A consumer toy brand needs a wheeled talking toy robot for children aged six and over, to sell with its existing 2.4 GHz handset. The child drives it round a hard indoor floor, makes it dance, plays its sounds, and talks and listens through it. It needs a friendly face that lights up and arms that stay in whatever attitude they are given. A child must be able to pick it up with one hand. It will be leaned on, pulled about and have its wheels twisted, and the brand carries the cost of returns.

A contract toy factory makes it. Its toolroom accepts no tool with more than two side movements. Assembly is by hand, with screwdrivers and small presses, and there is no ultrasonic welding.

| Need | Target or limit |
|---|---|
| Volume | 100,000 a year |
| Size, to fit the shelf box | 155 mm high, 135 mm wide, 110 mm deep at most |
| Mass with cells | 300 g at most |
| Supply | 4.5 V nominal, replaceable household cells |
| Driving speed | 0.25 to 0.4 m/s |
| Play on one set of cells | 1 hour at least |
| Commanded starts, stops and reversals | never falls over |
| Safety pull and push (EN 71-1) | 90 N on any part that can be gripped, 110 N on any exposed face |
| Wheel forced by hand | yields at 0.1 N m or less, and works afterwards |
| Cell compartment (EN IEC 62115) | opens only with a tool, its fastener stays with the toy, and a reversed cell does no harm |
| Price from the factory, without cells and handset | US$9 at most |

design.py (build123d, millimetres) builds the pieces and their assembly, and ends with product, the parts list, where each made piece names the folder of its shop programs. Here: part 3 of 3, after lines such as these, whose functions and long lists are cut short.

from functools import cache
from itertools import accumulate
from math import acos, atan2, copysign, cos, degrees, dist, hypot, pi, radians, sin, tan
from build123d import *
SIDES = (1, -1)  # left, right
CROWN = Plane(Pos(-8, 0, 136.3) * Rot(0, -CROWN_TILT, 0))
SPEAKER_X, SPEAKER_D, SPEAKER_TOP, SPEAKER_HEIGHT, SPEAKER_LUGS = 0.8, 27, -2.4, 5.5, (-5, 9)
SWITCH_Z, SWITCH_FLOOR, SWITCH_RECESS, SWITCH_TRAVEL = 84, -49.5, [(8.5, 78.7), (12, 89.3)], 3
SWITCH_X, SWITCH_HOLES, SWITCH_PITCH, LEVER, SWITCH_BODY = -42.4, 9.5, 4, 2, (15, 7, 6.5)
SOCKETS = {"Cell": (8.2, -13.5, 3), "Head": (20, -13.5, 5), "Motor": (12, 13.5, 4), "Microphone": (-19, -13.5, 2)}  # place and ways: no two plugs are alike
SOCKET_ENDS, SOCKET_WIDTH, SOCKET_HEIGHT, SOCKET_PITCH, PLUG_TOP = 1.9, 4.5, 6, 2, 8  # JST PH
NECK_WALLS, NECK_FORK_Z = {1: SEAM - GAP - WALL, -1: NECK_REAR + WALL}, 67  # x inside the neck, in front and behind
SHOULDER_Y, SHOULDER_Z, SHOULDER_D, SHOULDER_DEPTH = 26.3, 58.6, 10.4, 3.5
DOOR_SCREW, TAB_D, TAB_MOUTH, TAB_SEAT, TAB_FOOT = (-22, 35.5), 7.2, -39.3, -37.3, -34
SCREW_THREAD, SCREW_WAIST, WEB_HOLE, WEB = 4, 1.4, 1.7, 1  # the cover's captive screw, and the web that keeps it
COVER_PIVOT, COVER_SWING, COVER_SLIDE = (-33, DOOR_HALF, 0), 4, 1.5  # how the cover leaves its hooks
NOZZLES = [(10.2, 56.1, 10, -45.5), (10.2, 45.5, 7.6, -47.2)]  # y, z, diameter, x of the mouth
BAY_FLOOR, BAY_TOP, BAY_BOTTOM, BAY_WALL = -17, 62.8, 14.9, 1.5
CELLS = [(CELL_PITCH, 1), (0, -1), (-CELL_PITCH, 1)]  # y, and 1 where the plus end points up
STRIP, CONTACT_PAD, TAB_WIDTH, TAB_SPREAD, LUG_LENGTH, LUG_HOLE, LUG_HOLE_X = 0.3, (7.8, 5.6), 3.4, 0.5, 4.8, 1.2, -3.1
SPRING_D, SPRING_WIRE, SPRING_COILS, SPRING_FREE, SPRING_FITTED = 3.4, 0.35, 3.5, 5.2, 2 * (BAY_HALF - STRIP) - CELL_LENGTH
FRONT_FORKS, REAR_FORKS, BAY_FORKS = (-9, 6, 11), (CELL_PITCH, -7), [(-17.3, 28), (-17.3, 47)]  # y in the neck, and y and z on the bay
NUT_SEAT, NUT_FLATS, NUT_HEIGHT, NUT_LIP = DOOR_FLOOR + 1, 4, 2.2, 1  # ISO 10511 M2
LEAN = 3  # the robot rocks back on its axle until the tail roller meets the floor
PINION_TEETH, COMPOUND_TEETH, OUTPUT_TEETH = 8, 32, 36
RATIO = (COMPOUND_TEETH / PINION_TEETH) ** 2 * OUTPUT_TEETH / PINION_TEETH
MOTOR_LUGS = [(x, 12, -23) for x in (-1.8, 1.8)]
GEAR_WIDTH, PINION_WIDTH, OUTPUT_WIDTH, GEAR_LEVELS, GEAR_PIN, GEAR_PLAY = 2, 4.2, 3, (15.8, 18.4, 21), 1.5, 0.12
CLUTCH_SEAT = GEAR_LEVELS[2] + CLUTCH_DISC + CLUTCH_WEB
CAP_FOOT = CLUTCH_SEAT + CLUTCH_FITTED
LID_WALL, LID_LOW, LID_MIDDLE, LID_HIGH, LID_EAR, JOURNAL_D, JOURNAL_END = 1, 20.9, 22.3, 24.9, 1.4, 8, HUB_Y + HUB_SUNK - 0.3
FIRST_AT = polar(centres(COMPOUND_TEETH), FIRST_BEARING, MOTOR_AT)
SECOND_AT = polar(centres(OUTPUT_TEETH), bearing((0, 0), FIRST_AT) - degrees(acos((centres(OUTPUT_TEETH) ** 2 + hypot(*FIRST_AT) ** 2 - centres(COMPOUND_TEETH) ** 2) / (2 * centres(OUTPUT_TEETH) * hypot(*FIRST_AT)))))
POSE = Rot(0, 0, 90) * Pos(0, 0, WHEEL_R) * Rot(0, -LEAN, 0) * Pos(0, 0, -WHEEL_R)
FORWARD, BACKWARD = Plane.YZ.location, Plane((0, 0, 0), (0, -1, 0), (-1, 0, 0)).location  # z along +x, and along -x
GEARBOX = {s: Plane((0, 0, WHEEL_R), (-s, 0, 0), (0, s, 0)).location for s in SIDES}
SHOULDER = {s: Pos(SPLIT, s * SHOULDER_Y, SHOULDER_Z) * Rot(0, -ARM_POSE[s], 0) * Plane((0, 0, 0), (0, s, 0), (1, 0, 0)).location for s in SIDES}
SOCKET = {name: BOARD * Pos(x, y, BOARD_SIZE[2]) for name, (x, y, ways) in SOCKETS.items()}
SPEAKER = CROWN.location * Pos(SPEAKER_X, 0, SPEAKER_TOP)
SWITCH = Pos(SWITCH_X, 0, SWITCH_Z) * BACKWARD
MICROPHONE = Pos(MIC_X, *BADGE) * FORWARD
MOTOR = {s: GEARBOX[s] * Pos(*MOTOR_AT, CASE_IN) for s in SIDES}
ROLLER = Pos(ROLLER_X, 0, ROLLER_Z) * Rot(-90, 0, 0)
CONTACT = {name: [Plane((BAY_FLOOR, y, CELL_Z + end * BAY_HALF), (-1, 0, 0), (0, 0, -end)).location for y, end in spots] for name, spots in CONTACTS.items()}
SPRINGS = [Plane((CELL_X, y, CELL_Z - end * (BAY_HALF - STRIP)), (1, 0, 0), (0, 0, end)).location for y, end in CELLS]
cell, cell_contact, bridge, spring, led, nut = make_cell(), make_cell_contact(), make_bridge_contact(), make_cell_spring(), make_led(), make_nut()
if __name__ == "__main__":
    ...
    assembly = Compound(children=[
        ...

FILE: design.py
        POSE * Pos(NUT_SEAT, *DOOR_SCREW) * FORWARD * nut,  # Cover nut-1
    ])

    def placed(point):
        return [round(v, 3) for v in (POSE * Pos(*point)).position]

    def aimed(way):
        return [round(v, 5) for v in (POSE * Pos(*way)).position - POSE.position]

    def made(name, finish, material="ABS", **more):
        return {name: {"folder": name.lower().replace(" ", "_"), "material": material, "finish": finish, **more}}

    def spot(place, *local):
        return tuple((place * Pos(*local)).position)

    def lead(colour, *points):
        """A stranded lead of 26 AWG through the points."""
        points = [Vector(p) for p in points]
        runs = [(b - a).normalized() for a, b in zip(points, points[1:])]
        ways = [(a + b).normalized() for a, b in zip(runs[:1] + runs, runs + runs[-1:])]
        return {"d": 1, "finish": colour + " plastic", "through": [["frame", placed(p), aimed(way)] for p, way in zip(points, ways)]}

    def plugged(name, pin):
        """A lead's last two points, at that way of the plug."""
        return [spot(SOCKET[name], (pin - (SOCKETS[name][2] + 1) / 2) * SOCKET_PITCH, 0, PLUG_TOP + back) for back in (2.5, 0)]

    def forked(x, y):
        """A lead's way up through a fork in the neck."""
        return [(x, y, NECK_FORK_Z + rise) for rise in (-2.2, 2.2)]

    def slack(y):
        """A loop behind the board, which lets a plug be pulled and the face come 30 mm forward."""
        return [(x, y, z) for x, z in ((-14, 74.5), (-21, 76), (-24.5, 81.5), (-20, 86.3))]

    def climb(y):
        """The same for the motors' plug, at the board's top edge."""
        return [(x, y, z) for x, z in ((-5, 73), (-20, 72.8), (-28.5, 80), (-25, 96), (-19, 109), (-11, 113.3))]

    def pair(name, pins, colours, route):
        return [lead(colour, *route(pole), *plugged(name, pin)) for pole, pin, colour in zip(SIDES, pins, colours)]

    def put(*copies, way=None, travel=40):
        return {"put": list(copies), **({"from": aimed(way), "travel": travel} if way else {})}

    def group(name, *steps):
        return {"group": name, "steps": list(steps)}

    def each(name, *numbers):
        return [f"{name}-{n}" for n in numbers]

    def hinge(name, at, **more):
        return {"name": name, "type": "hinge", "on": "frame", "moves": name, "at": placed(at), "axis": aimed(LEFT), **more}

    FRONT, BACK, LEFT, RIGHT = (1, 0, 0), (-1, 0, 0), (0, 1, 0), (0, -1, 0)
    HANDS = [("left", 1, 1), ("right", -1, 2)]  # name, side, number of the copy
    SPRUNG = [(1, "Bridge contact-2"), (2, "Bridge contact-1"), (3, "Cell contact-2")]  # each spring's number and its plate
    ORANGE, AMBER, BLACK, WHITE = "#f2600c plastic", "#8f5510 plastic", "#17181b plastic", "#efece2 plastic"
    product = {
        "name": "Talkbot two-wheeled talking toy robot",
        "yearly": 100000,

        "pieces": {
            **{name: piece for finish, material, names in (
                (ORANGE, "ABS", ("Front body", "Head shell", "Head frame")),
                (BLACK, "ABS", ("Back cover", "Crown", "Handle", "Ear", "Switch knob", "Wheel")),
                ("#1b1c1e plastic", "TPU", ("Arm",)),  # 60 Shore D, so that an arm bends under a hand and doesn't snap; it has no plasticiser to attack the body
                ("#85878c plastic", "ABS", ("Badge",)),
                ("#c9790a clear", "PC", ("Visor",)),
                ("#ff8a3c translucent plastic", "PC", ("Left eye", "Right eye")),
                (AMBER, "ABS", ("Left pupil", "Right pupil")),
                ("#1b1c1e rubber", "TPE", ("Tread",)),
                (BLACK, "acetal (POM)", ("Tail roller", "Gear case", "Gear lid")),
                (WHITE, "acetal (POM)", ("Pinion", "Compound gear", "Output gear", "Clutch hub", "Clutch cap")),
            ) for one in names for name, piece in made(one, finish, material).items()},
            **made("Rear body", ORANGE, set=True),
            **made("Belly plate", BLACK, set=True),
            **made("Eye plate", AMBER, set=True),
            **made("Speaker clamp", BLACK, flexible=True),
            **made("Half axle", "nickel", "bolt steel 23MnB4"),
            **made("Roller pin", "nickel", "cold-heading steel C10C"),
            **made("Cell contact", "nickel", "steel DC01", set=True),
            **made("Bridge contact", "nickel", "steel DC01", set=True),
            **made("Cell spring", "nickel", "spring steel"),
            **made("Clutch spring", "steel", "spring steel"),
            **made("Main board", "green", "FR4"),
            "Motor can": {"bought": "brushed DC motor size 130 with knurled shaft, 4.5 V 1 W, 9000 rpm", "finish": "zinc steel", "material": "steel", "grams": 16},
            "Motor rotor": {"bought": "brushed DC motor size 130 with knurled shaft, 4.5 V 1 W, 9000 rpm", "finish": "steel", "material": "steel", "grams": 0.8},
            "Cell": {"bought": "CELL AAA", "grams": 11.5},
            "Speaker": {"bought": "speaker 27 mm, 8 ohm 0.5 W", "finish": "zinc steel", "material": "steel", "grams": 5.5},
            "Microphone": {"bought": "electret microphone capsule 6 x 2.2, 1.5 to 10 V", "finish": "aluminium", "material": "aluminium", "grams": 0.2},
            "Microphone sleeve": {"bought": "rubber holder for a 6 mm microphone capsule", "finish": "black rubber", "material": "rubber", "grams": 0.05},
            "Eye LED": {"bought": "LED 3", "finish": "red"},
            "Switch case": {"bought": "slide switch with ears 19 mm apart, 6 V 2 A", "finish": "nickel", "material": "steel", "grams": 1.3},
            "Switch lever": {"bought": "slide switch with ears 19 mm apart, 6 V 2 A", "finish": BLACK, "material": "acetal (POM)", "grams": 0.1},
            **{f"{name} socket": {"bought": f"JST PH socket B{ways}B-PH-K, {ways} ways, 2 A", "finish": WHITE, "material": "PA6", "grams": round(0.06 * ways, 2)} for name, (x, y, ways) in SOCKETS.items()},
            **{f"{name} plug": {"bought": f"JST PH plug PHR-{ways}, {ways} ways, 2 A", "finish": WHITE, "material": "PA6", "grams": round(0.05 * ways, 2)} for name, (x, y, ways) in SOCKETS.items()},
            "Aerial": {"bought": "wire aerial for 2.4 GHz, tinned copper 0.8 x 33", "finish": "tin", "material": "copper", "grams": 0.15},
            "Friction ring": {"bought": "ORING 5x1.5"},  # greased and squeezed by 17%, it holds an arm with about 20 mN m
            "Short gear pin": {"bought": "ISO2338 1.5x10"},
            "Long gear pin": {"bought": "ISO2338 1.5x12"},
            "Head screw": {"bought": "TAPPING 2.3x12", "finish": "blackened steel"},
            **{name: {"bought": "TAPPING 2.3x8"} for name in ("Body screw", "Handle screw", "Clamp screw", "Board screw")},
            **{name: {"bought": "TAPPING 2x6"} for name in ("Plate screw", "Switch screw", "Lid screw")},
            "Case screw": {"bought": "TAPPING 2x8"},
            "Cover screw": {"bought": "captive pan head screw M2 x 12, with 4 mm of thread", "finish": "zinc steel", "material": "steel", "grams": 0.3,
                            "threads": [{"male": True, "d": 2, "pitch": 0.4, "from": [0, 0, SCREW_THREAD - 12], "to": [0, 0, -12]}]},
            "Cover nut": {"bought": "ISO10511 M2"},
        },
        "bodies": {
            "frame": ["Front body-1"],
            **{f"{hand} wheel": [f"Wheel-{n}", f"Tread-{n}", f"Half axle-{n}", f"Output gear-{n}", f"Clutch hub-{n}", f"Clutch spring-{n}", f"Clutch cap-{n}"] for hand, s, n in HANDS},
            **{f"{hand} second gear": [f"Compound gear-{n + 2}"] for hand, s, n in HANDS},
            **{f"{hand} first gear": [f"Compound gear-{n}"] for hand, s, n in HANDS},
            **{f"{hand} rotor": [f"Motor rotor-{n}", f"Pinion-{n}"] for hand, s, n in HANDS},
            **{f"{hand} arm": [f"Arm-{n}", f"Friction ring-{n}"] for hand, s, n in HANDS},
            "tail roller": ["Tail roller-1"],
            "switch": ["Switch knob-1", "Switch lever-1"],
        },
        "joins": [
            *[[f"{a}-{n}", f"{b}-{n}", "press"] for n in (1, 2) for a, b in (("Half axle", "Wheel"), ("Half axle", "Clutch hub"), ("Half axle", "Clutch cap"), ("Tread", "Wheel"), ("Pinion", "Motor rotor"), ("Gear lid", "Gear case"))],
            ["Gear case-1", "Gear case-2", "press"],
            ["Roller pin-1", "Back cover-1", "press"],
            ["Belly plate-1", "Front body-1", "stake"],
            ["Badge-1", "Front body-1", "glue"],
            ["Microphone sleeve-1", "Badge-1", "press"],
            ["Microphone-1", "Microphone sleeve-1", "press"],
            ["Switch knob-1", "Switch lever-1", "press"],
            *[[copy, "Rear body-1", "stake"] for copy in (*each("Cell contact", 1, 2), *each("Bridge contact", 1, 2))],
            *[[f"Cell spring-{n}", plate, "solder"] for n, plate in SPRUNG],
            ["Rear body-1", "Cover nut-1", "stake"],
            ["Speaker-1", "Crown-1", "glue"],
            ["Aerial-1", "Main board-1", "solder"],
            *[join for hand, s, n in HANDS for join in (["Eye plate-1", f"{hand.title()} eye-1", "stake"], [f"{hand.title()} pupil-1", f"{hand.title()} eye-1", "glue"], [f"Eye LED-{n}", "Main board-1", "solder"])],
            *[join for name in SOCKETS for join in ([f"{name} socket-1", "Main board-1", "solder"], [f"{name} plug-1", f"{name} socket-1", "press"])],
        ],
        "joints": [
            *[hinge(f"{hand} wheel", spot(GEARBOX[s], 0, 0, LID_HIGH)) for hand, s, n in HANDS],
            *[hinge(f"{hand} second gear", spot(GEARBOX[s], *SECOND_AT, GEAR_LEVELS[1] + GEAR_WIDTH)) for hand, s, n in HANDS],
            *[hinge(f"{hand} first gear", spot(GEARBOX[s], *FIRST_AT, GEAR_LEVELS[0] + GEAR_WIDTH)) for hand, s, n in HANDS],
            *[hinge(f"{hand} rotor", spot(MOTOR[s], 0, 0, 0)) for hand, s, n in HANDS],
            *[hinge(f"{hand} arm", spot(SHOULDER[s], -SHOULDER_DEPTH / 2, 0, 0), holds_by=[f"Friction ring-{n}", "Rear body-1"]) for hand, s, n in HANDS],
            hinge("tail roller", spot(ROLLER, 0, 0, 0)),
            {"name": "switch", "type": "slide", "on": "frame", "moves": "switch", "at": placed(spot(SWITCH, 0, 0, 0)), "axis": aimed(LEFT), "range": [0, SWITCH_TRAVEL], "holds_by": ["Switch lever-1", "Switch case-1"]},
        ],
        "stops": [{"joint": "switch", "at": at, "between": ["Switch lever-1", "Switch case-1"]} for at in (0, SWITCH_TRAVEL)],
        "couples": [couple for hand, s, n in HANDS for couple in (
            {"follows": f"{hand} second gear", "drive": f"{hand} wheel", "ratio": -OUTPUT_TEETH / PINION_TEETH, "between": [f"Compound gear-{n + 2}", f"Output gear-{n}"]},
            {"follows": f"{hand} first gear", "drive": f"{hand} second gear", "ratio": -COMPOUND_TEETH / PINION_TEETH, "between": [f"Compound gear-{n}", f"Compound gear-{n + 2}"]},
            {"follows": f"{hand} rotor", "drive": f"{hand} first gear", "ratio": -COMPOUND_TEETH / PINION_TEETH, "between": [f"Pinion-{n}", f"Compound gear-{n}"]})],
        # 0.5 mN m at 9000 rpm and 0.3 A, and 0.8 mN m at the bridge's limit of 0.4 A, through 72:1 at 70%: 125 rpm, or 0.31 m/s.
        # The controller caps its duty at that speed, and ramps every start, stop and reversal at 1 m/s2; the tail lifts at 1.5.
        "drives": [{"joint": f"{hand} wheel", "by": [f"Motor can-{n}", f"Motor rotor-{n}"], "rated": 0.025, "peak": 0.04, "speed": 9000 * 6 / RATIO} for hand, s, n in HANDS],
        "springs": [
            *[{"copy": f"Cell spring-{n}", "from": ["frame", placed(spot(place, 0, 0, 0))], "to": ["frame", placed(spot(place, 0, 0, SPRING_FITTED))]} for n, place in enumerate(SPRINGS, 1)],
            *[{"copy": f"Clutch spring-{n}", "from": [f"{hand} wheel", placed(spot(GEARBOX[s], 0, 0, CLUTCH_SEAT))], "to": [f"{hand} wheel", placed(spot(GEARBOX[s], 0, 0, CAP_FOOT))]} for hand, s, n in HANDS],
        ],
        "rolls": {"along": aimed((cos(radians(LEAN)), 0, -sin(radians(LEAN)))), "wheels": [["left wheel", "Tread-1"], ["right wheel", "Tread-2"], ["tail roller", "Tail roller-1"]]},
        # Rails: 4.5 V from three AAA cells (0.5 A driving, 1 A with both motors at their limit and speech), through the slide switch, which cuts everything, and a resettable fuse of 1.1 A;
        #   a 5.1 V zener takes what the motors generate when the toy is pushed. Half-used cells (3.75 V, 1.35 ohm) still give 2.4 V at 1 A; the bridges need 1.65.
        #   2.5 V, 25 mA, from the regulator behind a diode and a reservoir of its own, for the radio, the controller and the sound memory (2 V at least), and through a filter for the microphone.
        # Motors: one bridge each of the DRV8411, limited to 0.4 A (0.6 W at stall), by the four-way plug. The controller reads their current and the cells' voltage: it cuts a stall after a second, and slows on weak cells.
        # Switch (its left and middle pins: off with the knob to the right), and speaker (PAM8302 amplifier): the five-way plug, whose leads let the back of the head stand 60 mm off. Cells: the three-way plug. Microphone (preamplifier and the controller's converter): the two-way plug.
        # The eye LEDs (one transistor, from the 4.5 V rail) and the aerial are soldered through the board. There are no brakes or encoders.
        "cables": [
            lead("red", spot(CONTACT["Cell contact"][0], LUG_HOLE_X, 0, 0), *forked(BAY_FLOOR - LUG_HOLE_X, REAR_FORKS[0]), (-11, 9, 74), (-6, 1, 75.5), (-7.5, -7, 75), *slack(-10.2), *plugged("Cell", 3)),
            lead("black", spot(CONTACT["Cell contact"][1], -LUG_LENGTH, 0, STRIP), (-11.5, -14.3, 13.3), (-12, -18.8, 15), (-14.4, -19.4, 21),
                 *[(BAY_FLOOR + BAY_WALL + 0.6, y, z + rise) for y, z in BAY_FORKS for rise in (-2.2, 2.2)], (-14.7, -14, 53), (-14.2, -8.6, 56.5), *forked(-13.7, REAR_FORKS[1]),
                 (-12, -6, 73.5), (-10, -2, 76), (-13, 2, 77), (-19, 0.5, 77.5), *slack(-5)[2:], *plugged("Cell", 1)),
            *pair("Head", (1, 2), ("red", "orange"), lambda k: [spot(SWITCH, -SWITCH_PITCH * (k > 0), 0, -SWITCH_BODY[2] - 3), (-29.5, 2 * k + 2.5, 85.5), (-26, k + 5, 89), (-27, k + 14, 95), (-36, k + 15.5, 100),
                                                                (-45, k + 9, 100 + k), (-44, k - 1, 98 + k), (-35, k - 9, 95 + k), (-27, k - 19, 91), (-16, k - 18, 87)]),
            *pair("Head", (4, 5), ("white", "grey"), lambda k: [spot(SPEAKER, SPEAKER_LUGS[0], k * SPEAKER_LUGS[1], -3.6), (-12.5, 8.4 * k, 126), (-19, 4 * k + 3, 119.5), (-30, k + 4, 116), (-41, k - 1, 112),
                                                                (-45, k - 11, 106), (-39, k - 20, 99), (-30, k - 27, 94), (-20, k - 27, 89), (-11, k - 23.5, 86.7)]),
            *pair("Motor", (4, 3), ("red", "blue"), lambda k: [spot(MOTOR[1], *MOTOR_LUGS[k < 0]), (7.7 + 1.8 * k, -9.4, 52), (6.6 + k, FRONT_FORKS[0], 59), *forked(6.1 + k / 2, FRONT_FORKS[0]), (3 + k / 2, -10.5 - k / 2, 72.4), *climb(-14 - k)]),
            *pair("Motor", (2, 1), ("yellow", "green"), lambda k: [spot(MOTOR[-1], *MOTOR_LUGS[k > 0]), (1.8 * k - 7.4, 9.4, 52), (k - 1, 8, 57.5 - k), (4.6 + k, FRONT_FORKS[1], 61), *forked(6.1 + k / 2, FRONT_FORKS[1]),
                                                                   (3.5 + k, 3, 72.4), *climb(-2 - k)[:2], *climb(-9 - k)[2:]]),
            *pair("Microphone", (1, 2), ("white", "black"), lambda k: [spot(MICROPHONE, 1.2 * k, 0, -0.4), (5.6, k + 9.2, 54), (5.4 + k / 2, k / 2 + 10.3, 59), *forked(6.1 + k / 2, FRONT_FORKS[2]),
                                                                       (3 + k / 2, 12.5 + k / 2, 72.6), (-5, 17 + k, 74.3), *slack(19 + k)]),
        ],
        "order": [
            *[group(f"{hand} motor", put(f"Motor can-{n}", f"Motor rotor-{n}"), put(f"Pinion-{n}", way=(0, s, 0))) for hand, s, n in HANDS],
            *[group(f"{hand} axle", put(f"Half axle-{n}"), *[put(f"{name}-{n}", way=(0, -s, 0)) for name in ("Clutch cap", "Clutch spring", "Output gear", "Clutch hub")]) for hand, s, n in HANDS],
            group("gearbox", put("Gear case-1"), put("@left motor", way=RIGHT), put("@right motor", way=RIGHT), put("Gear case-2", way=RIGHT),
                  *[put(*copies, way=(0, s, 0)) for hand, s, n in HANDS for copies in (
                      [f"Short gear pin-{n}", f"Long gear pin-{n}"], [f"Compound gear-{n}"], [f"Compound gear-{n + 2}"], [f"@{hand} axle"], [f"Gear lid-{n}"], [f"Lid screw-{n}", f"Case screw-{n}"])]),
            group("badge", put("Microphone sleeve-1"), put("Microphone-1", way=BACK), put("Badge-1", way=FRONT)),
            *[group(f"{hand} arm", put(f"Arm-{n}"), put(f"Friction ring-{n}", way=(0, -s, 0))) for hand, s, n in HANDS],
            *[group(f"contact {n}", put(plate), put(f"Cell spring-{n}", way=(0, 0, end))) for (n, plate), (y, end) in zip(SPRUNG, CELLS)],
            group("rear body", put("Rear body-1"), put("Cover nut-1", way=FRONT), put("Cell contact-1", way=BACK), *[put(f"@contact {n}", way=BACK) for n, plate in SPRUNG]),
            *[group(f"{hand} eye", put(f"{hand.title()} eye-1"), put(f"{hand.title()} pupil-1", way=FRONT)) for hand, s, n in HANDS],
            group("board", put("Main board-1"), put(*[f"{name} socket-1" for name in SOCKETS], "Aerial-1", way=BACK), put(*each("Eye LED", 1, 2), way=FRONT)),
            group("face", put("Head frame-1"), put("Visor-1", way=BACK), put("Eye plate-1", way=BACK), put(*each("Plate screw", 1, 2, 3, 4), way=BACK), put("@left eye", way=BACK), put("@right eye", way=BACK),
                  put("@board", way=BACK), put(*each("Board screw", 1, 2), way=BACK)),
            group("back of the head", put("Head shell-1"), put("Handle-1", way=BACK), put(*each("Handle screw", 1, 2), way=FRONT, travel=60),
                  put("Switch knob-1", way=FRONT, travel=75), put("Switch case-1", "Switch lever-1", way=FRONT, travel=70), put(*each("Switch screw", 1, 2), way=FRONT, travel=70),
                  put("Crown-1", way=CROWN.z_dir), put("Speaker-1", way=-CROWN.z_dir, travel=25), put("Speaker clamp-1", way=-CROWN.z_dir, travel=25), put(*each("Clamp screw", 1, 2), way=-CROWN.z_dir, travel=25),
                  put(*each("Ear", 1, 2), way=FRONT)),
            *[group(f"{hand} wheel", put(f"Wheel-{n}"), put(f"Tread-{n}", way=(0, -s, 0))) for hand, s, n in HANDS],
            group("cover", put("Back cover-1"), put("Tail roller-1", way=BACK), put("Roller pin-1", way=LEFT)),
            put("Front body-1"), put("Belly plate-1", way=FRONT), put("@badge", way=FRONT), put("@gearbox", way=BACK), put("@left arm", way=BACK), put("@right arm", way=BACK),
            put("@rear body", way=BACK), put(*each("Body screw", 1, 2, 3, 4), way=BACK, travel=50),
            # The face goes on the neck first, so that its sockets lie open from behind while the plugs go in
            put("@face", way=FRONT), put(*[f"{name} plug-1" for name in SOCKETS], way=BACK), put("@back of the head", way=BACK, travel=70), put(*each("Head screw", 1, 2, 3, 4), way=BACK, travel=50),
            *[put(f"@{hand} wheel", way=(0, s, 0)) for hand, s, n in HANDS],
            put(*each("Cell", 1, 2, 3), way=BACK),
            {"put": ["@cover"], "turn": {"at": placed(COVER_PIVOT), "axis": aimed((0, 0, -1)), "angle": COVER_SWING}, "path": [aimed((0, -COVER_SLIDE, 0)), aimed((-40, 0, 0))]}, put("Cover screw-1", way=BACK),
        ],
        "show": [
            {"move": {"switch": SWITCH_TRAVEL}, "seconds": 0.4},
            {"light": True, "seconds": 0.4},
            {"move": {"left arm": -90, "right arm": -45}, "seconds": 0.8},
            {"move": {"roll": 160}, "seconds": 1.4},
            {"move": {"roll": 100}, "seconds": 0.5},
            {"move": {"roll": 160}, "seconds": 0.5},
            {"move": {"left arm": 90, "right arm": 135}, "seconds": 0.9},
            {"move": {"roll": 0, "left arm": 0, "right arm": 0}, "seconds": 1.4},
        ],
        "spec": {
            "size": [None, None, 140], "volts": 4.5,
            "grams": 230,
            # The pull and the push of the toy standard EN 71-1, and a wheel forced until its clutch slips
            "loads": [{"on": "Handle-1", "newtons": 90, "way": aimed(BACK)}, {"on": "Crown-1", "newtons": 110, "way": [0, 0, -1]}, {"joint": "left wheel", "newton_metres": 0.1},
                      {"on": "Back cover-1", "newtons": 90, "way": aimed(BACK), "at": placed((NOZZLES[0][3], *NOZZLES[0][:2]))},
                      {"on": "Ear-1", "newtons": 110, "way": aimed(RIGHT)}, {"on": "Visor-1", "newtons": 110, "way": aimed(BACK)}],
        },
    }
